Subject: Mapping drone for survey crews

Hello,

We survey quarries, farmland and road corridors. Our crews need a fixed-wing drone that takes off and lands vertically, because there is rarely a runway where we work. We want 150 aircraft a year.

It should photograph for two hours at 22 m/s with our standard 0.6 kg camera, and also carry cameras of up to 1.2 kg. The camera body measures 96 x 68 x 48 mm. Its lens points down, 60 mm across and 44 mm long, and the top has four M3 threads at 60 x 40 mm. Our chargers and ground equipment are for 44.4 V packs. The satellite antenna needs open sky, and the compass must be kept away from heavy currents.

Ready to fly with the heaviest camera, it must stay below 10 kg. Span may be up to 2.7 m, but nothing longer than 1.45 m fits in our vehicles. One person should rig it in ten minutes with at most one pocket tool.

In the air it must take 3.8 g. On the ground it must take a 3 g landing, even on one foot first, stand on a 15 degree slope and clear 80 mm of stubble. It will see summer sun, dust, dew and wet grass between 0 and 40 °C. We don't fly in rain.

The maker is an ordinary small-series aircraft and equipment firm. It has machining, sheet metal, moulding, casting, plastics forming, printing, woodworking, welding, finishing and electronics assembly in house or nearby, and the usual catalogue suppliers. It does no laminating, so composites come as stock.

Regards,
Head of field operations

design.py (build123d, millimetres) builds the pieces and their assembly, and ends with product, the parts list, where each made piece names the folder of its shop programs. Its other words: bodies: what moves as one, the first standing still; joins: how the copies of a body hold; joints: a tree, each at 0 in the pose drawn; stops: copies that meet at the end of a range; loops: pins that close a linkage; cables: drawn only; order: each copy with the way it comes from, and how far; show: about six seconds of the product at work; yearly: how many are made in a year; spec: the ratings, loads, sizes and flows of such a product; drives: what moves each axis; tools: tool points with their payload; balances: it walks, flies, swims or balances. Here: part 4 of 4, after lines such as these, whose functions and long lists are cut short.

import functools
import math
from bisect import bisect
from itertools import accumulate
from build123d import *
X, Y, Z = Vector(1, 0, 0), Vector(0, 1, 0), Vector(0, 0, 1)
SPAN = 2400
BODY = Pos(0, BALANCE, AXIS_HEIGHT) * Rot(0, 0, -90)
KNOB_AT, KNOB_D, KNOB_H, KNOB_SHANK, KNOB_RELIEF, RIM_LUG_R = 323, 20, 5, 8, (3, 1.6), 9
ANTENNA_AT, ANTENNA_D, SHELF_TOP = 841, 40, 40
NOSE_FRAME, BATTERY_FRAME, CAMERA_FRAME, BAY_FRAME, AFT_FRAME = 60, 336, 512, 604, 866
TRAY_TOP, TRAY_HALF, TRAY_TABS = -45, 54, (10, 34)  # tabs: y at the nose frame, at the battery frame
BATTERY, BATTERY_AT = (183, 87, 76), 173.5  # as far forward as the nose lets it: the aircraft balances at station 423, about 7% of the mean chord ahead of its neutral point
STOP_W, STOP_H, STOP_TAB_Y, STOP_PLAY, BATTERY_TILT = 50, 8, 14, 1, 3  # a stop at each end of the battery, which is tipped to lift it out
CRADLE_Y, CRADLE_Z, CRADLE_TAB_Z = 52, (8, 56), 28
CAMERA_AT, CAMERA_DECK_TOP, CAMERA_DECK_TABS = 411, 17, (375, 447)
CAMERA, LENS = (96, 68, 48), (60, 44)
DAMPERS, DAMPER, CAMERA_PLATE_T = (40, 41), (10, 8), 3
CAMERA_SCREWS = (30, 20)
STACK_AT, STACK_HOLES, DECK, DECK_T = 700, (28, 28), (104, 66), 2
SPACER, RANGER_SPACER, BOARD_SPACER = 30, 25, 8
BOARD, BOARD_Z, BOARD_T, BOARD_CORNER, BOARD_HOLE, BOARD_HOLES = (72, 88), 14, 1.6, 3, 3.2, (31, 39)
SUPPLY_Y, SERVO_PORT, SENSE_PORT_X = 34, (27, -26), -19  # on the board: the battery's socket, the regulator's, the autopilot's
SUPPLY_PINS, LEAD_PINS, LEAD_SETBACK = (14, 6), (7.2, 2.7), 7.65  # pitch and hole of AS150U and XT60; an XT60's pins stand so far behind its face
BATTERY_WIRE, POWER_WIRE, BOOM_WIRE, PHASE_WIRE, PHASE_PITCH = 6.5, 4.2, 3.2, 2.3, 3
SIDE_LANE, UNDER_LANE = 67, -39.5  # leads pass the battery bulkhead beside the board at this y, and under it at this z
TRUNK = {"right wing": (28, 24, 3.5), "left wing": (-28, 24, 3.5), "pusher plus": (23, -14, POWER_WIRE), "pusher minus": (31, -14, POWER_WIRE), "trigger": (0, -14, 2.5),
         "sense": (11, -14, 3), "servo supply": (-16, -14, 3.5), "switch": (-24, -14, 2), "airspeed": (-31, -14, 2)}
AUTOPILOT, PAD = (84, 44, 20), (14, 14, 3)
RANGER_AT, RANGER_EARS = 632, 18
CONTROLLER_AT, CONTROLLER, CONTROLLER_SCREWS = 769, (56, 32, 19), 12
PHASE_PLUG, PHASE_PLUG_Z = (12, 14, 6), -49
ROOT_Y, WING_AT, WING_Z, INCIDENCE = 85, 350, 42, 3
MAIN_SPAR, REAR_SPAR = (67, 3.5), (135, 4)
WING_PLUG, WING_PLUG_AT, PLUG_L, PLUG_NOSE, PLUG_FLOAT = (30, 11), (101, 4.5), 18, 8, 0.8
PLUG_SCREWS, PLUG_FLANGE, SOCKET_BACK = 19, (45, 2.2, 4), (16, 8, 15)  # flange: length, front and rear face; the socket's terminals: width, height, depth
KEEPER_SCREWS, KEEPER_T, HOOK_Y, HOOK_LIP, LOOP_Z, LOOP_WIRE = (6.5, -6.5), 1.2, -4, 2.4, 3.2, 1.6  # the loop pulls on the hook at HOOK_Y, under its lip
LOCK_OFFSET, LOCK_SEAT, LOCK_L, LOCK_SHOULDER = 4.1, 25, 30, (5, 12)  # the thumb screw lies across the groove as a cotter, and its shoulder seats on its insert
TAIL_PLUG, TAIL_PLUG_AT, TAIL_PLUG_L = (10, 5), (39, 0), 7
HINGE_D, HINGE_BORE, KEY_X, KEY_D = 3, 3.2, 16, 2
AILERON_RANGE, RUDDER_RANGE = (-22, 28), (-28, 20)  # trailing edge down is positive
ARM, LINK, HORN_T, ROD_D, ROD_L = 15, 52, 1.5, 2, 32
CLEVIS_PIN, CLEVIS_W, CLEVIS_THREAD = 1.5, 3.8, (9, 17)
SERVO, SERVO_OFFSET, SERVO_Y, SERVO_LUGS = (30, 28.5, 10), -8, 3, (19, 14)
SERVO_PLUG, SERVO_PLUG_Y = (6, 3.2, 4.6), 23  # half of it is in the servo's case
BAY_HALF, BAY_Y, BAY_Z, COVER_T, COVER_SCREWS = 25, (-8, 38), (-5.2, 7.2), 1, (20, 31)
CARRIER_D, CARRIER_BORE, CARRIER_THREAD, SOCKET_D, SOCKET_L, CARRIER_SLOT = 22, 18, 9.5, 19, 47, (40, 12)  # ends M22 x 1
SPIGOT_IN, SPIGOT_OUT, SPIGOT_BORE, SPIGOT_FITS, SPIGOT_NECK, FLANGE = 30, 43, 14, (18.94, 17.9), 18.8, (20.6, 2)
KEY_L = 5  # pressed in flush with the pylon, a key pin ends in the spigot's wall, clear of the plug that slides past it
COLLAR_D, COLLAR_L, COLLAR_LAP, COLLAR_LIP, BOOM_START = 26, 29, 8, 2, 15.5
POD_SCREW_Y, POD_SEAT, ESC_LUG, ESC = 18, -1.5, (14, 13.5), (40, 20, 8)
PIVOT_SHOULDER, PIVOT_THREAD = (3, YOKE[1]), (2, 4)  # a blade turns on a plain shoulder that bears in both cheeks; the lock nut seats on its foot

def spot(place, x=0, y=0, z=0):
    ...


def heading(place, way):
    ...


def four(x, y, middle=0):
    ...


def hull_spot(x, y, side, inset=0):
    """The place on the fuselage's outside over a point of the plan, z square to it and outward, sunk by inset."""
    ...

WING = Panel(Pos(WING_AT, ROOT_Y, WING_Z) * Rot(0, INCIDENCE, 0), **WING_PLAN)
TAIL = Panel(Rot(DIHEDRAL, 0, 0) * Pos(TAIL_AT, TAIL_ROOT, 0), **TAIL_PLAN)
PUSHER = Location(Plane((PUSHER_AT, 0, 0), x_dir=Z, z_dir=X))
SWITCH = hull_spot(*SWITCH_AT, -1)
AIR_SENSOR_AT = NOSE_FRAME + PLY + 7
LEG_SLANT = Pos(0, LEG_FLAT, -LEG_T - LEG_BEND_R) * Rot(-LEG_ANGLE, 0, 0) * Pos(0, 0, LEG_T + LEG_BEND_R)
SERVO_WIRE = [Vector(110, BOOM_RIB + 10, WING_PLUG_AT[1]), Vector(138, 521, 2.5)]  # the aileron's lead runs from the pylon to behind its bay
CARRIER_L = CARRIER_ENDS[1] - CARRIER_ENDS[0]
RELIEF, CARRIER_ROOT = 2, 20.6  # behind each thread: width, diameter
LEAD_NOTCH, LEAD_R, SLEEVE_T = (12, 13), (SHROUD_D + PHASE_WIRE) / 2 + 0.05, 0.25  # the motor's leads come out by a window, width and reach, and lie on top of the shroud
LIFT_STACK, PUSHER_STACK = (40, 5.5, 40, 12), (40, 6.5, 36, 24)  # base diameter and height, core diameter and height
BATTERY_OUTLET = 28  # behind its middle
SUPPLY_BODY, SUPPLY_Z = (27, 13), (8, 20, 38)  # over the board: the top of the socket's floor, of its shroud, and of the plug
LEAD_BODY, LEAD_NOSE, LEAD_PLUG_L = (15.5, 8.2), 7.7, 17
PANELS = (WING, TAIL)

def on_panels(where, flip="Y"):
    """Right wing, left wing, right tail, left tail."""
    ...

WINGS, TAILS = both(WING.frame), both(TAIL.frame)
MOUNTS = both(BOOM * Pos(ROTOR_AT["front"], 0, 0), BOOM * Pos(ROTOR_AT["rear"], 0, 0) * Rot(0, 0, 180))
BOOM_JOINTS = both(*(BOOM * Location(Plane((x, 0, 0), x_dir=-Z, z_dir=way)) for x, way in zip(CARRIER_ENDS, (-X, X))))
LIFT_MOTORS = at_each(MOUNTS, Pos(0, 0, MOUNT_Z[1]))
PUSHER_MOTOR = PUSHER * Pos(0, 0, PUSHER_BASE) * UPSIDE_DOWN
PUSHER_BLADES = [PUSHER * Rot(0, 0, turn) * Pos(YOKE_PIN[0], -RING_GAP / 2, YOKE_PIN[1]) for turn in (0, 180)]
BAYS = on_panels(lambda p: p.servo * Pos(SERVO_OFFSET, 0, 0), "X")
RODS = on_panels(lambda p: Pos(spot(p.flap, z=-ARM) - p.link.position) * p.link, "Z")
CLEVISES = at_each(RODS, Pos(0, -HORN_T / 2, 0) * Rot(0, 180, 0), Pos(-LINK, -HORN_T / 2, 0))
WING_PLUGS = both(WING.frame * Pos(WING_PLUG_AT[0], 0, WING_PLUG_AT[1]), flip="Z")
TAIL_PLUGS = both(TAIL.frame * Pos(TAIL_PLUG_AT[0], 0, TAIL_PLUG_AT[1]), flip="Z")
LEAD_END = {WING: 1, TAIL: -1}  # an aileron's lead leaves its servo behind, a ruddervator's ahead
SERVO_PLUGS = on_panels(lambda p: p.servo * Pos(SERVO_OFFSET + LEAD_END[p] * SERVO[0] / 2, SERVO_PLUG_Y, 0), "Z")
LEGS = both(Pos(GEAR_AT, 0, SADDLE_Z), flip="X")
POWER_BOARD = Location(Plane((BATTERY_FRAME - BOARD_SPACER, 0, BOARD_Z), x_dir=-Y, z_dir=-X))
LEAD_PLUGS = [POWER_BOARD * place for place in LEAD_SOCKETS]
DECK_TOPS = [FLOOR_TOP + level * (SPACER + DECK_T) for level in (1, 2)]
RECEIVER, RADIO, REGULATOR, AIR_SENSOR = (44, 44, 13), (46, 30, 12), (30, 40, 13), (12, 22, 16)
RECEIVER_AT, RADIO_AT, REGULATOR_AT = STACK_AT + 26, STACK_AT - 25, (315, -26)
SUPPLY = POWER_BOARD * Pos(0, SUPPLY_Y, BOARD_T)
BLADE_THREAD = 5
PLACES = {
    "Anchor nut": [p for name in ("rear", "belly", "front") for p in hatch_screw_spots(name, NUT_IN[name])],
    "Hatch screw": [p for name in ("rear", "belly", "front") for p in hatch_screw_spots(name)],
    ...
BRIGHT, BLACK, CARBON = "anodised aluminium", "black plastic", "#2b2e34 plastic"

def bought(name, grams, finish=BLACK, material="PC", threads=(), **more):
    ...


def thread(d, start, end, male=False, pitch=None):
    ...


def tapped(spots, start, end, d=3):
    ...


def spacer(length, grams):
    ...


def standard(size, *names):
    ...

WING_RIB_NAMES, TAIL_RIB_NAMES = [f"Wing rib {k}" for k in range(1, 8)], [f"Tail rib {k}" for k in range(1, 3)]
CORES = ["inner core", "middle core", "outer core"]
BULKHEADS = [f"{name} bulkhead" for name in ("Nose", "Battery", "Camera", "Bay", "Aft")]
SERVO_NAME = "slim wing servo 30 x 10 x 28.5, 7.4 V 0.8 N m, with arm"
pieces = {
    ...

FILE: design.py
    "Pusher blade": bought("folding carbon propeller blade 13.5 x 10 inch", 11, BLACK, "carbon fibre"),
    "Servo": bought(SERVO_NAME, 20, "#7a1f2b paint", "aluminium"), "Servo arm": bought(SERVO_NAME, 3, BRIGHT, "aluminium"),
    "Lift controller": bought("brushless motor controller 52 V 35 A", 22, BLACK, "aluminium"),
    "Pusher controller": bought("brushless motor controller 52 V 50 A, finned", 55, BRIGHT, "aluminium", tapped([(-CONTROLLER_SCREWS, 0), (CONTROLLER_SCREWS, 0)], 0, 6)),
    "Battery": bought("semi-solid lithium battery pack 44.4 V 14 Ah 140 A, with protection and thermistor", 2540, "#23406b plastic"),
    "Battery strap": bought("hook-and-loop strap 20 x 400", 6, "black fabric", "fabric", flexible=True),
    "Supply socket": bought("anti-spark connector AS150U, 70 A and 150 A peak, board socket", 16, BLACK, "PA6"), "Supply plug": bought("anti-spark connector AS150U, 70 A and 150 A peak, plug", 17, BLACK, "PA6"),
    "Lead socket": bought("connector XT60PW, 30 A and 60 A peak, board socket", 4, "#e3b23c plastic", "PA6"), "Lead plug": bought("connector XT60, 30 A and 60 A peak, plug", 4, "#e3b23c plastic", "PA6"),
    "Wing socket": bought("blind-mate socket, 2 x 60 A and 7 signals", 9), "Wing plug": bought("floating blind-mate plug, 2 x 60 A and 7 signals", 9),
    "Tail socket": bought("spring-contact socket, 3 pins at 2.54, 3 A, stroke 1.5", 0.5), "Tail plug": bought("contact-pad plug, 3 pads 2.2 x 4 at 2.54", 0.5),
    "Boom socket": bought("round coded socket, 2 x 30 A and 2 signals", 5), "Boom plug": bought("round coded plug, 2 x 30 A and 2 signals", 5),
    "Servo plug": bought("keyed plug, 3 pins at 1.25, 3 A", 0.1, "white plastic", "PA6"), "Phase plug": bought("keyed plug, 3 x 40 A", 3, "#e3b23c plastic", "PA6"),
    "Lead sleeve": bought("adhesive-lined heat-shrink sleeve 60 x 30", 1.2, BLACK, "PET", flexible=True),
    "Wing latch": bought("toggle latch 43 x 11 with safety catch", 7, "stainless steel", "stainless steel 304"), "Latch keeper": bought("hooked keeper 20 x 7 for a toggle latch", 1.5, "stainless steel", "stainless steel 304"),
    "Camera": bought("mapping camera 42 megapixels with 35 mm lens, 7.4 V 8 W", 600, BLACK, "aluminium", tapped(four(*CAMERA_SCREWS), 0, -7)),
    "Camera damper": bought("rubber bobbin 10 x 8, M3 at both ends", 1.5, "black rubber", "rubber NR", [*tapped([(0, 0)], 0, 3.8), *tapped([(0, 0)], DAMPER[1], DAMPER[1] - 3.8)]),
    "Autopilot": bought("autopilot with three inertial units, barometer and log card, 5 V 3 W", 70, "#d9621e plastic"),
    "Autopilot pad": bought("self-adhesive damping pad 14 x 14 x 3", 0.2, "black foam", "foam"),
    "Satellite receiver": bought("RTK satellite receiver with compass, 5 V 1 W", 30),
    "Radio": bought("telemetry and command radio with dipole, 5 V 4 W", 25, "#2f5f9e plastic"),
    "Servo regulator": bought("switching regulator 44.4 V to 7.4 V 10 A", 24, BRIGHT, "aluminium"),
    "Survey antenna": bought("dual-band satellite antenna 40 mm", 22, "#e3b23c plastic", "PC", tapped([(0, 12), (0, -12)], 0, 6)),
    "Rangefinder": bought("laser rangefinder 12 m, 5 V 0.7 W", 10),
    "Pitot": bought("pitot tube 4 x 22", 1.5, BRIGHT, "aluminium"), "Airspeed sensor": bought("differential pressure sensor 5 V", 5),
    "Arming switch": bought("push button M12 with lamp, 5 V", 5, "#c0281e plastic", "PC", [thread(12, (0, 0, 0), (0, 0, -10), True, 0.75)]),
    "Switch nut": bought("panel nut M12 x 0.75", 1, "steel", "brass C360", [thread(12, (0, 0, 0), (0, 0, 2.5), pitch=0.75)]),
    "Fin foot": bought("rubber cap for a tube of 8", 1, "#4a4f57 rubber", "rubber EPDM"),
    "Cable bush": bought("cable bush 13 x 11 x 6", 0.3, BLACK, "PA6"),
    "Clevis": bought("steel clevis M2", 1, "steel", "steel", [thread(ROD_D, *((x, 0, 0) for x in CLEVIS_THREAD), pitch=0.4)]),
    "Clevis pin": bought("clevis pin 1.5 x 5.4", 0.1, "steel", "steel"), "Pin keeper": bought("push-on keeper for a pin of 1.5", 0.05, BLACK, "TPU"),
    "Anchor nut": bought("bonded anchor nut M3", 0.5, "steel", "stainless steel 304", tapped([(0, 0)], 0, -4)),
    "Knob nut": bought("bonded anchor nut M4", 0.7, "steel", "stainless steel 304", tapped([(0, 0)], 0, -4, 4)),
    "Tail lock": bought(f"knurled thumb screw M3x{LOCK_L} with shoulder 5 x 12 and locking patch", 5.5, "stainless steel", "stainless steel 304", [thread(3, (0, 0, 0), (0, 0, -LOCK_L), True)]),
    "Blade screw": bought(f"shoulder screw 4 x 7, M3x{BLADE_THREAD}, class 12.9, zinc flake", 1.6, "zinc flake steel", "alloy steel 42CrMo4", [thread(3, (0, 0, 0), (0, 0, -BLADE_THREAD), True)]),
    "Spacer": spacer(SPACER, 1.8), "Rangefinder spacer": spacer(RANGER_SPACER, 1.5), "Board spacer": spacer(BOARD_SPACER, 0.6),
    **standard("ISO7380 M3x5", "Keeper screw"), **standard("ISO7380 M3x6", "Controller screw", "Damper screw", "Camera plate screw", "Board screw"),
    **standard("ISO7380 M3x8", "Hatch screw", "Spinner screw", "Pusher controller screw", "Camera screw", "Deck screw", "Antenna screw", "Rangefinder screw"),
    **standard("ISO7380 M3x12", "Pod screw"), **standard("ISO7380 M3x18", "Hub screw"),
    **standard("ISO7380 M2.5x5", "Firewall screw"), **standard("ISO7380 M4x25", "Leg screw"),
    **standard("ISO10642 M3x10", "Lift motor screw"), **standard("ISO10642 M3x8", "Pusher motor screw"),
    **standard("TAPPING 2.2x6.5", "Latch screw", "Servo screw", "Cover screw", "Plug screw"), **standard("ISO2338 2x4", "Spigot pin", "Mount pin"),
    **standard("ISO4026 M3x5", "Yoke set screw"), **standard("ISO7040 M5", "Yoke nut"), **standard("ISO4032 M3", "Rangefinder nut", "Floor nut", "Board nut"),
    **standard(f"ROD M2x{ROD_L}", "Pushrod"), **standard("ISO4032 M2", "Clevis lock nut"), **standard("ISO2338 2x10", "Horn pin"), **standard(f"ISO2338 {KEY_D}x{KEY_L}", "Boom key"),
    "Pivot screw": bought("shoulder screw 3 x 14, M2x4, class 12.9, black oxide", 1.1, "blackened steel", "alloy steel 42CrMo4", [thread(PIVOT_THREAD[0], (0, 0, 0), (0, 0, -PIVOT_THREAD[1]), True, 0.4)]),
    **standard("ISO10511 M2", "Pivot nut"),
    "Collar ring": {"bought": "ORING 20x1.5", "material": "rubber EPDM"}, "Blade ring": {"bought": "ORING 3x1", "material": "rubber EPDM"},
    "Keeper insert": {"bought": "INSERT M3x4"}, "Lock insert": {"bought": "INSERT M3x6"},
}
pieces["Boom carrier"]["threads"] = [thread(CARRIER_D, (0, 0, side * CARRIER_L / 2), (0, 0, side * (CARRIER_L / 2 - CARRIER_THREAD)), True, 1) for side in (1, -1)]
pieces["Boom collar"]["threads"] = [thread(CARRIER_D, (0, 0, -COLLAR_LAP), (0, 0, FLANGE[1] - RELIEF), pitch=1)]
pieces["Hatch knob"]["threads"] = [thread(4, (0, 0, -KNOB_SHANK), (0, 0, -KNOB_RELIEF[1]), True)]


def world(place, x=0, y=0, z=0):
    return [round(v, 3) for v in spot(BODY * place, x, y, z)]


def way(place, direction):
    return [round(v, 5) for v in heading(BODY * place, Vector(direction))]


def nth(name, k, each=1):
    """The copies of a piece that belong to the kth limb, counted from 0."""
    return [f"{name}-{k * each + i + 1}" for i in range(each)]


def one(name, k=0):
    return nth(name, k)[0]


def boom_piece(name, k):
    return f"{('Front', 'Rear')[k // 2]} {name}-{k % 2 + 1}"


def lift_blades(k):
    return nth(("Clockwise blade", "Anticlockwise blade")[k in (1, 2)], k // 2, 2)


SIDES = ("Right", "Left")
ROTORS = ["front right rotor", "front left rotor", "rear right rotor", "rear left rotor"]
SURFACES = ["right aileron", "left aileron", "right ruddervator", "left ruddervator"]
SURFACE_PIECES = ["Aileron-1", "Aileron-2", "Ruddervator-1", "Ruddervator-2"]
PUSHER_BLADE_NAMES = ["upper blade", "lower blade"]
HINGES, ARMS = on_panels(lambda p: p.hinge), on_panels(lambda p: p.arm)

bodies = {"airframe": []}
joints, loops, drives, stops = [], [], [], []
for k, name in enumerate(ROTORS):
    bodies[name] = [one("Lift rotor", k), one("Rotor bar", k), one("Rotor cap", k), *lift_blades(k), *nth("Hub screw", k, 2), *nth("Blade screw", k, 2)]
    joints.append({"name": name, "type": "hinge", "on": "airframe", "moves": name, "at": world(LIFT_MOTORS[k], z=10), "axis": [0, 0, 1]})
    drives.append({"joint": name, "by": [one("Lift stator", k), one("Lift rotor", k)], "rated": 0.5, "peak": 0.9, "speed": 8500 * 6})
bodies["pusher"] = ["Pusher rotor-1", "Back plate-1", "Yoke-1", "Yoke set screw-1", "Yoke nut-1", "Spinner-1", *nth("Spinner screw", 0, 2), *nth("Pivot screw", 0, 2), *nth("Pivot nut", 0, 2), *nth("Blade ring", 0, 2)]
joints.append({"name": "pusher", "type": "hinge", "on": "airframe", "moves": "pusher", "at": world(PUSHER, z=-15), "axis": way(PUSHER, Z)})
drives.append({"joint": "pusher", "by": ["Pusher stator-1", "Pusher rotor-1"], "rated": 0.6, "peak": 1.1, "speed": 9000 * 6})
for k, name in enumerate(PUSHER_BLADE_NAMES):
    bodies[name] = [one("Pusher blade", k)]
    joints.append({"name": name, "type": "hinge", "on": "pusher", "moves": name, "at": world(PUSHER_BLADES[k]), "axis": way(PUSHER_BLADES[k], Y), "range": [0, 90], "holds_by": [one("Blade ring", k), one("Pusher blade", k)]})
    stops += [{"joint": name, "at": 0, "between": [one("Pusher blade", k), "Yoke-1"]}, {"joint": name, "at": 90, "between": [one("Pusher blade", k), "Back plate-1"]}]
for k, name in enumerate(SURFACES):
    arm, rod, axis = f"{name} servo", f"{name} rod", way(HINGES[k], Y)
    bodies |= {name: [SURFACE_PIECES[k], one("Horn", k), one("Horn pin", k)], arm: [one("Servo arm", k)], rod: [one("Pushrod", k), *(copy for part in ("Clevis", "Clevis lock nut", "Clevis pin", "Pin keeper") for copy in nth(part, k, 2))]}
    joints += [{"name": name, "type": "hinge", "on": "airframe", "moves": name, "at": world(HINGES[k]), "axis": axis, "range": list(AILERON_RANGE if k < 2 else RUDDER_RANGE)},
               {"name": arm, "type": "hinge", "on": "airframe", "moves": arm, "at": world(ARMS[k]), "axis": axis},
               {"name": rod, "type": "hinge", "on": name, "moves": rod, "at": world(RODS[k], y=-HORN_T / 2), "axis": axis}]
    loops.append({"between": [rod, arm], "at": world(RODS[k], -LINK, -HORN_T / 2), "axis": axis})
    drives.append({"joint": name, "by": [one("Servo", k), one("Servo arm", k)], "rated": 0.4, "peak": 0.8, "speed": 500})


def joined(how, copy, *others):
    return [[copy, other, how] for other in others]


SHELLS, FIN_HALVES = ["Upper shell-1", "Lower shell-1"], ["Right fin half-1", "Left fin half-1"]
LONGERONS, CRADLE = nth("Longeron", 0, 2), nth("Cradle side", 0, 2)
# Every screw in a rotor, motor, pod, leg or the pusher has medium thread locker, which isn't listed
joins = [
    *joined("glue", "Upper shell-1", "Lower shell-1", "Front rim-1", "Rear rim-1"),
    *joined("glue", "Lower shell-1", "Belly rim-1", "Gear block-1", "Gear saddle-1"),
    *(j for name in [*BULKHEADS, "Nose tip", "Front tail frame", "Rear tail frame"] for j in joined("glue", one(name), *SHELLS)),
    *(j for longeron in LONGERONS for j in joined("glue", longeron, *SHELLS, *map(one, BULKHEADS), "Front tail frame-1", "Rear tail frame-1")),
    *joined("glue", "Battery tray-1", "Nose bulkhead-1", "Battery bulkhead-1", "Gear block-1", "Airspeed sensor-1", "Servo regulator-1", *nth("Battery stop", 0, 2)),
    *(j for side in CRADLE for j in joined("glue", side, "Battery bulkhead-1", "Camera bulkhead-1", "Camera deck-1", "Main sleeve-1", "Rear sleeve-1")),
    *joined("glue", "Avionics floor-1", "Bay bulkhead-1", "Aft bulkhead-1"),
    *joined("glue", "Antenna shelf-1", "Aft bulkhead-1"), *joined("glue", "Cable comb-1", "Camera bulkhead-1"),
    *joined("glue", "Nose tip-1", "Nose bulkhead-1", "Pitot-1"),
    *joined("glue", "Front rim-1", "Knob nut-1", "Anchor nut-9"), *joined("glue", "Rear rim-1", *nth("Anchor nut", 0, 4)), *joined("glue", "Belly rim-1", *nth("Anchor nut", 1, 4)),
    *joined("glue", "Gear block-1", "Nut plate-1"), *joined("glue", "Leg bow-1", *nth("Foot", 0, 2)), *joined("press", "Rear tail frame-1", *nth("Lock insert", 0, 2)),
    *joined("glue", "Fin tube-1", "Rear tail frame-1", *FIN_HALVES), *joined("press", "Fin tube-1", "Fin foot-1"), *joined("glue", *FIN_HALVES), *joined("glue", "Rear tail frame-1", *FIN_HALVES),
    *joined("solder", "Power board-1", "Supply socket-1", *nth("Lead socket", 0, 3)), *joined("press", "Supply plug-1", "Supply socket-1"),
    *([one("Lead plug", k), one("Lead socket", k), "press"] for k in range(3)), *joined("press", "Phase plug-1", "Pusher controller-1"), *joined("glue", "Lead sleeve-1", "Firewall-1"),
    *(j for strap in nth("Battery strap", 0, 2) for j in joined("tie", strap, "Battery-1", "Battery tray-1")),
    *(j for pad_copy in nth("Autopilot pad", 0, 4) for j in joined("glue", pad_copy, "Avionics deck-1", "Autopilot-1")),
    *joined("glue", "Avionics deck-2", "Satellite receiver-1", "Radio-1"),
]
for k, side in enumerate(SIDES):
    wing_skins, tail_skins = ([f"{side} {half} {panel} skin-1" for half in ("upper", "lower")] for panel in ("wing", "tail"))
    wing_ribs, tail_ribs = ([f"{side} {panel} root rib-1", *(one(name, k) for name in names)] for panel, names in (("wing", WING_RIB_NAMES), ("tail", TAIL_RIB_NAMES)))
    joins += [
        *joined("glue", f"{side} wing fairing-1", "Upper shell-1", "Main sleeve-1", "Rear sleeve-1", one("Wing socket", k)),
        *joined("glue", f"{side} tail fairing-1", "Upper shell-1", one("Tail socket", k)),
        *joined("press", f"{side} wing fairing-1", *nth("Keeper insert", k, 2)),
        *joined("glue", *wing_skins), *joined("glue", *tail_skins),
        *(j for copy in wing_skins for j in joined("glue", copy, *wing_ribs, one("Wing web", k), *(f"{side} {name}-1" for name in CORES))),
        *(j for copy in tail_skins for j in joined("glue", copy, *tail_ribs, one("Tail web", k), one("Tail core", k))),
        *joined("glue", one("Inner spar", k), *wing_ribs[:3], one("Spar reducer", k), f"{side} pylon-1", f"{side} inner core-1", f"{side} middle core-1"),
        *joined("glue", one("Rear spar", k), *wing_ribs[:2], f"{side} pylon-1"),
        *joined("glue", one("Outer spar", k), one("Spar reducer", k), *wing_ribs[3:7], f"{side} outer core-1"),
        *joined("glue", one("Wing web", k), *wing_ribs[3:]), *joined("glue", one("Tail web", k), *tail_ribs),
        *joined("glue", one("Aileron hinge rod", k), wing_ribs[3], wing_ribs[7]), *joined("glue", one("Ruddervator hinge rod", k), tail_ribs[0], tail_ribs[2]),
        *joined("glue", one("Servo frame", k), *wing_ribs[3:5]), *joined("glue", one("Servo frame", k + 2), *tail_ribs[:2]),
        *joined("glue", one("Tail plug", k), tail_ribs[0]),
        *joined("glue", one("Tail spar", k), *tail_ribs, one("Tail spar end", k), one("Tail core", k)), *joined("glue", one("Tail pin", k), *tail_ribs[:2]),
        *joined("glue", f"{side} pylon-1", *wing_ribs[1:3], one("Boom carrier", k)),
    ]
for k in range(4):
    joins += [
        *joined("glue", one("Horn", k), SURFACE_PIECES[k]), *joined("glue", one("Horn pin", k), SURFACE_PIECES[k]), *joined("press", one("Horn pin", k), one("Horn", k)),
        *([pin, keeper, "press"] for pin, keeper in zip(nth("Clevis pin", k, 2), nth("Pin keeper", k, 2))),
        *joined("press", one("Servo plug", k), one("Servo", k)), *joined("press", one("Spigot pin", k), one("Boom spigot", k)), *joined("press", one("Mount pin", k), one("Motor mount", k)),
        *joined("press", one("Boom carrier", k % 2), *nth("Boom key", k, 2)), *joined("glue", one("Boom socket", k), one("Boom carrier", k % 2)),
        *joined("glue", one("Boom spigot", k), one("Boom plug", k), boom_piece("boom", k)),
        *joined("glue", one("Motor mount", k), boom_piece("boom", k), boom_piece("pod", k), one("Cable bush", k)),
    ]


def put(names, direction=None, travel=40, on=Location(), **more):
    """A step of the assembly: the copies come from a direction in the frame on."""
    names = [names] if isinstance(names, str) else names
    step = {"put": [name if name[-1].isdigit() and "-" in name or name[0] == "@" else one(name) for name in names], **more}
    return step | ({"from": way(on, direction), "travel": travel} if direction else {})


def moves(*steps_, on=Location()):
    """Several straight moves in the frame on, from a copy's place outward."""
    return [way(on, step) for step in steps_]


def driven(name, k=0, each=None, travel=30):
    """Screws go in along their own axes; those that are parallel go in one step."""
    each = each or len(PLACES[name])
    by_way = {}
    for copy, place in zip(nth(name, k, each), PLACES[name][k * each:]):
        by_way.setdefault(tuple(way(place, Z)), []).append(copy)
    return [{"put": names, "from": list(direction), "travel": travel} for direction, names in by_way.items()]


def group(name, *steps_):
    return {"group": name, "steps": list(steps_)}


def surface_steps(k):
    """The control surface with its horn, on its hinge rod, and the servo's frame."""
    hinge, out, name = HINGES[k], Y * (-1) ** k, SURFACES[k]
    return [group(name, put(SURFACE_PIECES[k]), put(one("Horn", k), -out, 10, hinge), put(one("Horn pin", k), -out, 15, hinge)),
            put(f"@{name}", X, 50, hinge), put(one(("Aileron hinge rod", "Ruddervator hinge rod")[k // 2], k % 2), out, 600, hinge), put(one("Servo frame", k), -Z, 30, BAYS[k])]


def servo_steps(k):
    out = Y * (-1) ** k
    return [group(f"{SURFACES[k]} servo", put([one("Servo", k), one("Servo arm", k)]), put(one("Servo plug", k), X * LEAD_END[PANELS[k // 2]], 8, SERVO_PLUGS[k])),
            put(f"@{SURFACES[k]} servo", -Z, 30, BAYS[k]), *driven("Servo screw", k, 2), put(one("Servo cover", k), -Z, 30, BAYS[k]), *driven("Cover screw", k, 2),
            group(f"{SURFACES[k]} rod", put(one("Pushrod", k)), *(put(one(part, end), -X, 10, CLEVISES[end]) for part in ("Clevis lock nut", "Clevis") for end in (2 * k, 2 * k + 1))),
            put(f"@{SURFACES[k]} rod", -Z, 15, HINGES[k]), put(nth("Clevis pin", k, 2), out, 8, HINGES[k]), put(nth("Pin keeper", k, 2), -out, 5, HINGES[k])]


def wing_group(k):
    """The pylon brings its sockets' leads; they are drawn through the core's duct to the root, where the plug goes on last."""
    on, out, side = WINGS[k], Y * (-1) ** k, SIDES[k]
    pylon = [put(f"{side} pylon"), put(one("Boom carrier", k), X, 250)]
    for end in (k, k + 2):
        pylon += [put(one("Boom socket", end), Z, 55, BOOM_JOINTS[end]), *driven("Boom key", end, 2, 10)]
    return group(f"{side} wing", put(one("Inner spar", k)), put(f"{side} wing root rib", -out, 50), *(put(one(name, k), out, 380) for name in WING_RIB_NAMES[:2]),
                 put(one("Rear spar", k), -out, 320), put(one("Spar reducer", k), out, 110), put(one("Outer spar", k), out, 110), *(put(one(name, k), out, 520) for name in WING_RIB_NAMES[2:6]),
                 put(one("Wing web", k), -Z, 30, on), put(one(WING_RIB_NAMES[6], k), out, 20), *surface_steps(k),
                 put(f"{side} upper wing skin", Z, 40, on), put(f"{side} lower wing skin", (-Z - X / 12).normalized(), 40, on), put([f"{side} {name}" for name in CORES], in_place="poured"),
                 group(f"{side} pylon", *pylon), put(f"@{side} pylon", -Z, 50, on), *servo_steps(k), put(one("Wing plug", k), -out, 20), *driven("Plug screw", k, 2))


def tail_group(k):
    on, out, side = TAILS[k], Y * (-1) ** k, SIDES[k]
    return group(f"{side} tail", put(one("Tail spar", k)), put(one("Tail spar end", k), -out, 30, on), put(f"{side} tail root rib", -out, 70, on), *(put(one(name, k), out, 210, on) for name in TAIL_RIB_NAMES),
                 put(one("Tail pin", k), -out, 70, on), put(one("Tail web", k), -Z, 30, on), *surface_steps(k + 2), put(one("Tail plug", k), -out, 20, on),
                 put(f"{side} upper tail skin", Z, 40, on), put(f"{side} lower tail skin", -Z, 40, on), put(one("Tail core", k), in_place="poured"), *servo_steps(k + 2))


def boom_group(k):
    on = BOOM_JOINTS[k]
    return group(ROTORS[k], put(one("Boom spigot", k)), put(one("Boom plug", k), -Z, 20, on),
                 group(f"{ROTORS[k]} collar", put(one("Boom collar", k)), put(one("Collar ring", k), Z, 8, on)), put(f"@{ROTORS[k]} collar", Z, 60, on), put(boom_piece("boom", k), Z, 35, on), *driven("Spigot pin", k, 1, 10),
                 group(f"{ROTORS[k]} mount", put(one("Motor mount", k)), put(one("Cable bush", k), X, 25, MOUNTS[k])), put(f"@{ROTORS[k]} mount", Z, 20, on), *driven("Mount pin", k, 1, 10),
                 put([one("Lift stator", k), *nth("Lift bearing", k, 2), one("Lift rotor", k)], Z), *driven("Lift motor screw", k, 4),
                 put(one("Lift controller", k), -Z), *driven("Controller screw", k, 2), put(boom_piece("pod", k), Z, 50), put(boom_piece("pod cover", k), -Z), *driven("Pod screw", k, 2),
                 put(one("Rotor bar", k), Z), put(lift_blades(k), Z), put(one("Rotor cap", k), Z), *driven("Hub screw", k, 2), *driven("Blade screw", k, 2))


def nuts(*numbers):
    return [put(one("Anchor nut", k), -Z, 10, PLACES["Anchor nut"][k]) for k in numbers]


order = [
    # The frame
    put("Battery tray"), put("Nose bulkhead", -X), put("Battery bulkhead", X), put(nth("Battery stop", 0, 2), Z, 100), put(["Airspeed sensor", "Servo regulator"], Z, 120),
    *driven("Board spacer"), *driven("Board nut"),
    group("gear block", put("Gear block"), put("Nut plate", X, 20)), put("@gear block", -Z, 70),
    group("cradle", put("Camera deck"), put(CRADLE[0], Y), put(CRADLE[1], -Y), put(nth("Camera damper", 0, 4), -Z), *driven("Damper screw")), put("@cradle", X), put("Camera bulkhead", X),
    put("Cable comb", Z), put(LONGERONS[0], Y),
    group("bay", put("Avionics floor"), put("Bay bulkhead", -X), put("Aft bulkhead", X),
          group("antenna", put("Antenna shelf"), put("Survey antenna", Z), *driven("Antenna screw")), put("@antenna", -X, 10),
          *driven("Spacer", 0, 4), *driven("Floor nut"), *driven("Rangefinder spacer"), *driven("Rangefinder nut")),
    put("@bay", -Y, 180), put("Front tail frame", -Y, 120), put(LONGERONS[1], -Y),
    group("tail frame", put("Rear tail frame"), *driven("Lock insert")), put("@tail frame", X),
    group("nose", put("Nose tip"), put("Pitot", -X)), put("@nose", -X),
    # The shells close over it
    group("belly", put("Lower shell"), put("Belly rim", Z, 110), *nuts(4, 5, 6, 7)), put("@belly", -Z, 120),
    group("back", put("Upper shell"), put(["Front rim", "Rear rim"], -Z, 80), *nuts(0, 1, 2, 3, 8), put("Knob nut", -Z, 10)), put("@back", Z, 90),
    put(["Main sleeve", "Rear sleeve"], Y, 180),
    *(step for k, side in enumerate(SIDES) for out in [Y * (-1) ** k] for step in (
        put(f"{side} wing fairing", out, 60), put(one("Wing socket", k), out, 20), *driven("Keeper insert", k, 2), put(one("Latch keeper", k), Z, 20, WINGS[k]),
        put(f"{side} tail fairing", out, 40, TAILS[k]), put(one("Tail socket", k), out, 15, TAILS[k]))),
    *driven("Keeper screw"),
    # Landing gear
    put("Fin tube", -Z, 60), group("fin", put(FIN_HALVES[0]), put(FIN_HALVES[1], -Y, 10)), put("@fin", -Z, 180), put("Fin foot", -Z, 15), put("Gear saddle", -Z), put("Leg bow", -Z), *driven("Leg screw"),
    *(put(one("Foot", k), Y, 15, leg * LEG_SLANT) for k, leg in enumerate(LEGS)),
    # Pusher
    group("pusher", put("Firewall"), put(["Pusher stator", *nth("Pusher bearing", 0, 2), "Pusher rotor"], -X, 80), *driven("Pusher motor screw"), put("Lead sleeve", -X)), put("@pusher", X, 60), *driven("Firewall screw"),
    put("Back plate", X), put("Yoke", X), put("Yoke nut", X), *driven("Yoke set screw"), put("Spinner", X), *driven("Spinner screw"),
    *(put(one(name, k), X, 30, place) for k, place in enumerate(PUSHER_BLADES) for name in ("Pusher blade", "Blade ring")), *driven("Pivot screw"), *driven("Pivot nut"),
    # Avionics and camera, through the hatches
    put("Arming switch", Z, 25, SWITCH), put("Switch nut", path=moves(heading(SWITCH, -18 * Z), 25 * Y, 130 * Z)),
    group("controller", put("Pusher controller"), put("Phase plug", X, 10)), put("@controller", -Z), *driven("Pusher controller screw", travel=110), put("Rangefinder", -Z), *driven("Rangefinder screw"),
    group("board", put("Power board"), put(["Supply socket", *nth("Lead socket", 0, 3)], Z, 20, POWER_BOARD)), put("@board", path=moves(-24 * X, 110 * Z)), *driven("Board screw"),
    *(put(one("Lead plug", k), path=moves(9 * out, -28 * X, -20 * out, 110 * Z)) for k, place in enumerate(LEAD_PLUGS) for out in [heading(place, X)]),
    put("Avionics deck-1", Z, 80), put(nth("Autopilot pad", 0, 4), Z, 80), put("Autopilot", Z, 80), *driven("Spacer", 1, 4, 80),
    put("Avionics deck-2", Z, 60), *driven("Deck screw", travel=60), put(["Satellite receiver", "Radio"], Z, 60), put("Rear hatch", Z), *driven("Hatch screw", 0, 4),
    group("camera", put("Camera"), put("Camera plate", Z), *driven("Camera screw")), put("@camera", -Z, 120), *driven("Camera plate screw", travel=120), put("Belly hatch", -Z), *driven("Hatch screw", 1, 4),
    # In the field: wings, tail, booms and battery
    put("Main joiner", Y, 600), put("Rear joiner", Y, 500),
    *(step for k, side in enumerate(SIDES) for out in [Y * (-1) ** k] for step in (
        wing_group(k), put(f"@{side} wing", out, 420), put(one("Wing latch", k), path=moves(-(HOOK_LIP + 0.2) * out, 20 * Z, on=WINGS[k])), *driven("Latch screw", k, 2), tail_group(k), put(f"@{side} tail", out, 60, TAILS[k]))),
    *driven("Tail lock", travel=40),
    *(step for k in range(4) for step in (boom_group(k), put(f"@{ROTORS[k]}", Z, 60, BOOM_JOINTS[k]))),
    put("Battery", turn={"at": world(Pos(BATTERY_AT - BATTERY[0] / 2, 0, TRAY_TOP)), "axis": way(Location(), -Y), "angle": BATTERY_TILT}, path=moves(heading(Rot(0, -BATTERY_TILT, 0), 35 * X), 130 * Z)),
    put(nth("Battery strap", 0, 2), in_place="threaded"), put("Supply plug", path=moves(-14 * X, 50 * Z)),
    put("Front hatch", Z, 60), *driven("Hatch screw", 8, 1), put("Hatch knob", Z, 15, hull_spot(KNOB_AT, 0, 1)),
]

# Supply rails
#   44.4 V, 32 A in hover and 122 A with all five motors at their peak: battery (140 A), anti-spark plug (the isolator, 150 A peak), power board with its shunt;
#       from there by an XT60 each to both wing sockets (44 A) and the pusher controller (30 A), and through a fuse to the servo regulator
#   7.4 V, 10 A: servo regulator to the autopilot's servo rail and the camera
#   5 V, 3 A: the power board's converter to the autopilot, which feeds receiver, radio, rangefinder and airspeed sensor
# Drivers and inputs
#   Lift motors (22 A): a 35 A controller in each pod, fed and commanded through wing plug, pylon and boom plug; three phase leads
#   Pusher (30 A): the 50 A controller under the avionics floor; three phase leads along the tail cone, with a plug at the controller
#   Servos: autopilot outputs, through the wing and tail plugs. The motors have no encoder and no brake: their controllers sense and brake them
#   Arming switch: the autopilot's safety input, which stops all five controllers; so does the radio's stop command
#   Rangefinder, airspeed sensor, receiver, radio and the camera's trigger: a lead each to an autopilot socket
#   The airspeed sensor takes the pitot's pressure by a hose, and its static pressure from the bay
# Contacts
#   Both wing sockets: minus in front, plus in the middle, signals behind
#   All four boom sockets, boom plugs and lift controllers, looking from the wing to the motor: plus on the left, minus on the right, signals below
# Wire: battery 8.4 mm2, wings and pusher 3.3 mm2, booms 2 mm2, all in silicone; phase leads 2 mm2 in thin-wall PTFE
# The motors' circuits have no fuse, which would drop the aircraft: each controller limits its motor's current, and the pack's protection trips only on a short circuit
PLUS, MINUS, SIGNAL, PHASE, HOSE = "#c0281e rubber", "black rubber", "#d8d8d8 rubber", "#2f5f9e rubber", "clear"
PORT_Z, PORT_FRONT, PORT_REAR = DECK_TOPS[0] + PAD[2] + 7, STACK_AT - AUTOPILOT[0] / 2, STACK_AT + AUTOPILOT[0] / 2  # the autopilot's sockets
UPPER_Z = DECK_TOPS[1] + 6
SERVO_CORE, SERVO_LEAD = 1.2, 2.6  # in the fuselage a servo's three cores run in one sheath
# A boom's cores: diameter, finish, x and y of the contact in socket and plug, y and z of the controller's terminal
BOOM_CORES = [(BOOM_WIRE, PLUS, (-0.5, 2), (-2, 2.5)), (BOOM_WIRE, MINUS, (-0.5, -2), (2, 2.5)), (2, SIGNAL, (3.5, 0), (0, -0.5))]


def cable(d, finish, *corners):
    """Straight runs between the corners, with a bend of three diameters at each."""
    corners = [Vector(c) for c in corners]
    ways = [(b - a).normalized() for a, b in zip(corners, corners[1:])]
    points = [(corners[0], ways[0])]
    for corner, before, after in zip(corners[1:], ways, ways[1:]):
        reach = max(3.1 * d * math.tan(math.radians(before.get_angle(after)) / 2), d)
        points += [(corner - before * reach, before), (corner + after * reach, after)]
    points.append((corners[-1], ways[-1]))
    return {"d": d, "finish": finish, "through": [["airframe", world(Pos(point)), way(Location(), direction)] for point, direction in points]}


def pair(d, finish, *corners):
    """The same cable on the right and on the left."""
    return [cable(d, finish, *(Vector(c.X, side * c.Y, c.Z) for c in map(Vector, corners))) for side in (1, -1)]


def on(place, *corners):
    return [spot(place, *corner) for corner in corners]


def through_comb(name):
    y, z, _ = TRUNK[name]
    return [(CAMERA_FRAME - 17, y, z), (CAMERA_FRAME + 18, y, z)]


def trunk(name, finish, before, after):
    return cable(TRUNK[name][2], finish, *before, *through_comb(name), *after)


def wing_terminal(x, y):
    """Straight behind a terminal of the right wing's socket, at that y of the fuselage; and the terminal."""
    return on(WING_PLUGS[0], (x, y - ROOT_Y, 0), (x, -SOCKET_BACK[2], 0))


def from_board(k, pole):
    """A lead's plus (pole 1) or minus core leaves its plug, turns aft and passes the battery bulkhead."""
    start = spot(LEAD_PLUGS[k], LEAD_PLUG_L, pole * LEAD_PINS[0] / 2, LEAD_BODY[1] / 2)
    y = math.copysign(SIDE_LANE, start.Y)
    return [start, Vector(start.X, y, start.Z), Vector(BATTERY_FRAME + 14, y, start.Z)]


def to_boom_socket(x, contact):
    """Along the wing, down through the pylon and along the carrier."""
    plug = spot(WING.frame, x, PLUG_L, WING_PLUG_AT[1])
    return [(plug.X, math.copysign(plug.Y, contact.Y), plug.Z), (plug.X, contact.Y, plug.Z), (plug.X, contact.Y, contact.Z), contact]


def from_servo(panel):
    """The lead leaves its plug and passes through the servo's frame."""
    return on(panel.frame * panel.servo, *((SERVO_OFFSET + LEAD_END[panel] * x, SERVO_PLUG_Y, 0) for x in ((SERVO[0] + SERVO_PLUG[0]) / 2, BAY_HALF + 7)))


outlet, bay, cradle_lane = BATTERY_AT + BATTERY_OUTLET, BAY_FRAME - 5, CRADLE_Y + 4.5
camera_front, camera_rear = (CAMERA_AT + side * CAMERA[0] / 2 for side in (-1, 1))
controller_front, controller_rear = (CONTROLLER_AT + side * CONTROLLER[0] / 2 for side in (-1, 1))
cables = []

for finish, pole, name in ((PLUS, 1, "pusher plus"), (MINUS, -1, "pusher minus")):
    plug = spot(SUPPLY, -pole * SUPPLY_PINS[0] / 2, 0, SUPPLY_Z[2])
    cables.append(cable(BATTERY_WIRE, finish, *((outlet + run, plug.Y, z) for run, z in ((0, 37), (16, 37), (46, 56), (72, plug.Z))), plug))
    for k, side in enumerate((1, -1)):
        *start, passed = from_board(k, pole)
        behind, terminal = (Vector(p.X, side * p.Y, p.Z) for p in wing_terminal(0 if pole > 0 else -5, cradle_lane))
        level = BOARD_Z - pole * LEAD_PINS[0] / 2
        rise = behind.X - (behind.Z - level) / math.tan(math.radians(60))
        crossing = [(370, (passed.Y + behind.Y) / 2 - pole * LEAD_PINS[0] / 2, BOARD_Z)] if side < 0 else []  # the left lead leaves the board with plus on top, and takes half a twist
        cables.append(cable(POWER_WIRE, finish, *start, passed, *crossing, (390, behind.Y, level), (rise, behind.Y, level), behind, terminal))
    y = -pole * LEAD_PINS[0] / 2
    cables.append(trunk(name, finish, [*from_board(2, pole), (camera_rear + 3, TRUNK[name][0] + 20, TRUNK[name][1] - 3 * pole)], [(bay - 14, y, -56), (STACK_AT, y, -56), (controller_front - 16, y, -50), (controller_front, y, -50)]))
lane, height, d = TRUNK["right wing"]
behind, terminal = wing_terminal(5, cradle_lane)
cables += pair(d, SIGNAL, (PORT_FRONT, 16, PORT_Z), (bay + 20, 16, PORT_Z), (bay - 30, lane, height), (behind.X, lane, height), behind, terminal)
for end, lanes in enumerate(((92, 95.4, 98.3), (107, 103.6, 100.6))):
    for x, (d, finish, contact, terminal) in zip(lanes, BOOM_CORES):
        for k in (2 * end, 2 * end + 1):
            socket, plug = on(BOOM_JOINTS[k], (*contact, -SOCKET_L), (*contact, 12 - SPIGOT_IN))
            cables += [cable(d, finish, *to_boom_socket(x, socket)), cable(d, finish, plug, spot(MOUNTS[k], ESC[0] / 2, *terminal))]
    mount = MOUNTS[2 * end]
    for y in (-PHASE_PITCH, 0, PHASE_PITCH):
        cables += pair(PHASE_WIRE, PHASE, *on(mount, (-ESC[0] / 2, y, 0), (-28, y, 0), (-28, y, 14.6), (-LIFT_STACK[0] / 2, y, 14.6)))
aileron_lead = [*from_servo(WING), *on(WING.frame, *SERVO_WIRE[::-1], (SERVO_WIRE[0].X, PLUG_L, WING_PLUG_AT[1]))]
for panel, corners in ((WING, aileron_lead), (TAIL, [*from_servo(TAIL), spot(TAIL_PLUGS[0], y=TAIL_PLUG_L)])):
    for finish, lane in zip((MINUS, PLUS, SIGNAL), (-1, 0, 1)):
        cables += pair(SERVO_CORE, finish, *(corner + heading(panel.frame, Z) * 1.1 * SERVO_CORE * lane for corner in corners))
cables += pair(SERVO_LEAD, SIGNAL, *on(TAIL.frame, (TAIL_PLUG_AT[0], -5, 0), (TAIL_PLUG_AT[0], -19, 0), (TAIL_PLUG_AT[0], -29, 9), (0, -29, 9)), (AFT_FRAME - 20, 16, PORT_Z), (PORT_REAR, 16, PORT_Z))
for y in (-PHASE_PITCH, 0, PHASE_PITCH):
    base = math.sqrt((PUSHER_STACK[0] / 2) ** 2 - y ** 2)
    cables.append(cable(PHASE_WIRE, PHASE, (controller_rear + PHASE_PLUG[0] / 2, y, PHASE_PLUG_Z), (840, y, PHASE_PLUG_Z), (856, y, -14), (905, y, LEAD_R), *on(PUSHER_MOTOR, (LEAD_R, y, 5.8), (base, y, 1.8))))
sense, feed = on(POWER_BOARD, (SENSE_PORT_X, -BOARD[1] / 2, BOARD_T + 2), (*SERVO_PORT, BOARD_T + 10))
regulator_rear, sensor_z = REGULATOR_AT[0] + REGULATOR[0] / 2, TRAY_TOP + 6
cables += [
    cable(2, SIGNAL, (controller_rear, 10, -48), (843, 10, -48), (843, 10, -8), (790, 11, PORT_Z), (PORT_REAR, 11, PORT_Z)),
    cable(4, PLUS, feed, feed - 14 * X, (feed.X - 14, feed.Y, TRAY_TOP + REGULATOR[2])),
    cable(3, PLUS, (regulator_rear, -12, UNDER_LANE), (camera_front, -12, UNDER_LANE)),
    trunk("servo supply", PLUS, [(regulator_rear, -40, UNDER_LANE), (camera_rear + 6, -40, UNDER_LANE)], [(630, -8, PORT_Z), (PORT_FRONT, -8, PORT_Z)]),
    trunk("sense", SIGNAL, [sense, (sense.X, sense.Y, UNDER_LANE), (BATTERY_FRAME + 5, sense.Y, UNDER_LANE), (camera_front - 4, 40, UNDER_LANE), (camera_rear + 6, 40, UNDER_LANE)], [(630, 11, PORT_Z), (PORT_FRONT, 11, PORT_Z)]),
    cable(2.5, MINUS, (ANTENNA_AT, 0, SHELF_TOP), (ANTENNA_AT, 0, UPPER_Z - 1), (RECEIVER_AT + RECEIVER[0] / 2, 0, UPPER_Z - 1)),
    cable(2.5, SIGNAL, (RECEIVER_AT + RECEIVER[0] / 2, 6, UPPER_Z), (762, 6, UPPER_Z), (762, 6, PORT_Z), (PORT_REAR, 6, PORT_Z)),
    cable(2.5, SIGNAL, (RADIO_AT - RADIO[0] / 2, 7, UPPER_Z), (638, 7, UPPER_Z), (638, 7, PORT_Z), (PORT_FRONT, 7, PORT_Z)),
    trunk("trigger", SIGNAL, [(camera_rear, *TRUNK["trigger"][:2])], [(630, 0, PORT_Z), (PORT_FRONT, 0, PORT_Z)]),
    cable(2, SIGNAL, (RANGER_AT + 9, 0, -73), (655, 0, -73), (690, 45, -50), (690, 45, PORT_Z), (690, AUTOPILOT[1] / 2, PORT_Z)),
    trunk("switch", SIGNAL, [spot(SWITCH, z=-14) + 5 * X, (200, -58, -28), (300, -58, -20), (325, -64, -15), (350, -64, -15), (camera_rear + 3, -50, -15)],
          [(bay, -36, PORT_Z), (690, -36, PORT_Z), (690, -AUTOPILOT[1] / 2, PORT_Z)]),
    trunk("airspeed", SIGNAL, [(AIR_SENSOR_AT, -AIR_SENSOR[1] / 2, sensor_z), (AIR_SENSOR_AT, -22, sensor_z), (AIR_SENSOR_AT, -48, -10), (100, -53, -10), (325, -69, -10), (350, -69, -10), (camera_rear + 3, -58, -14)],
          [(bay, -41, PORT_Z), (705, -41, PORT_Z), (705, -AUTOPILOT[1] / 2, PORT_Z)]),
    cable(5, HOSE, (22.4, 0, 0), (AIR_SENSOR_AT, 0, 0), (AIR_SENSOR_AT, 0, TRAY_TOP + AIR_SENSOR[2])),
]


def spun(turns):
    """Diagonal rotors turn the same way."""
    return {name: 360 * turns * (1 if k in (1, 2) else -1) for k, name in enumerate(ROTORS)}


product = {
    "name": "Quadplane mapping drone",
    "yearly": 150,
    "pieces": pieces, "bodies": bodies, "joins": joins, "joints": joints, "loops": loops, "stops": stops, "drives": drives, "cables": cables, "order": order,
    "balances": True,
    "tools": [{"on": "Camera-1", "at": world(Pos(CAMERA_AT, 0, -40)), "payload_kg": 1.2}],
    "show": [
        {"move": spun(5), "seconds": 1.5, "steady": True},
        {"move": spun(8) | {"pusher": 360, "upper blade": 90, "lower blade": 90}, "seconds": 1, "steady": True},
        {"move": spun(9) | {"pusher": 1440, "right aileron": -22, "left aileron": 28, "right ruddervator": -28, "left ruddervator": -28}, "seconds": 1, "steady": True},
        {"move": {"pusher": 2880, "right aileron": 28, "left aileron": -22, "right ruddervator": 20, "left ruddervator": 20}, "seconds": 1.2, "steady": True},
        {"move": spun(13) | {name: 0 for name in SURFACES + PUSHER_BLADE_NAMES} | {"pusher": 3240}, "seconds": 1.3, "steady": True},
    ],
    # Loads: a rotor at full thrust, and a wing's lift at 3.8 g
    "spec": {"grams": 7800, "size": [SPAN, 1283, None], "volts": 44.4, "run_hours": 2,
             "loads": [{"on": "Motor mount-1", "newtons": 36, "way": [0, 0, 1], "at": world(LIFT_MOTORS[0])},
                       {"on": "Inner spar-1", "newtons": 145, "way": [0, 0, 1], "at": world(WING.frame, MAIN_SPAR[0], 470, MAIN_SPAR[1])}]},
}
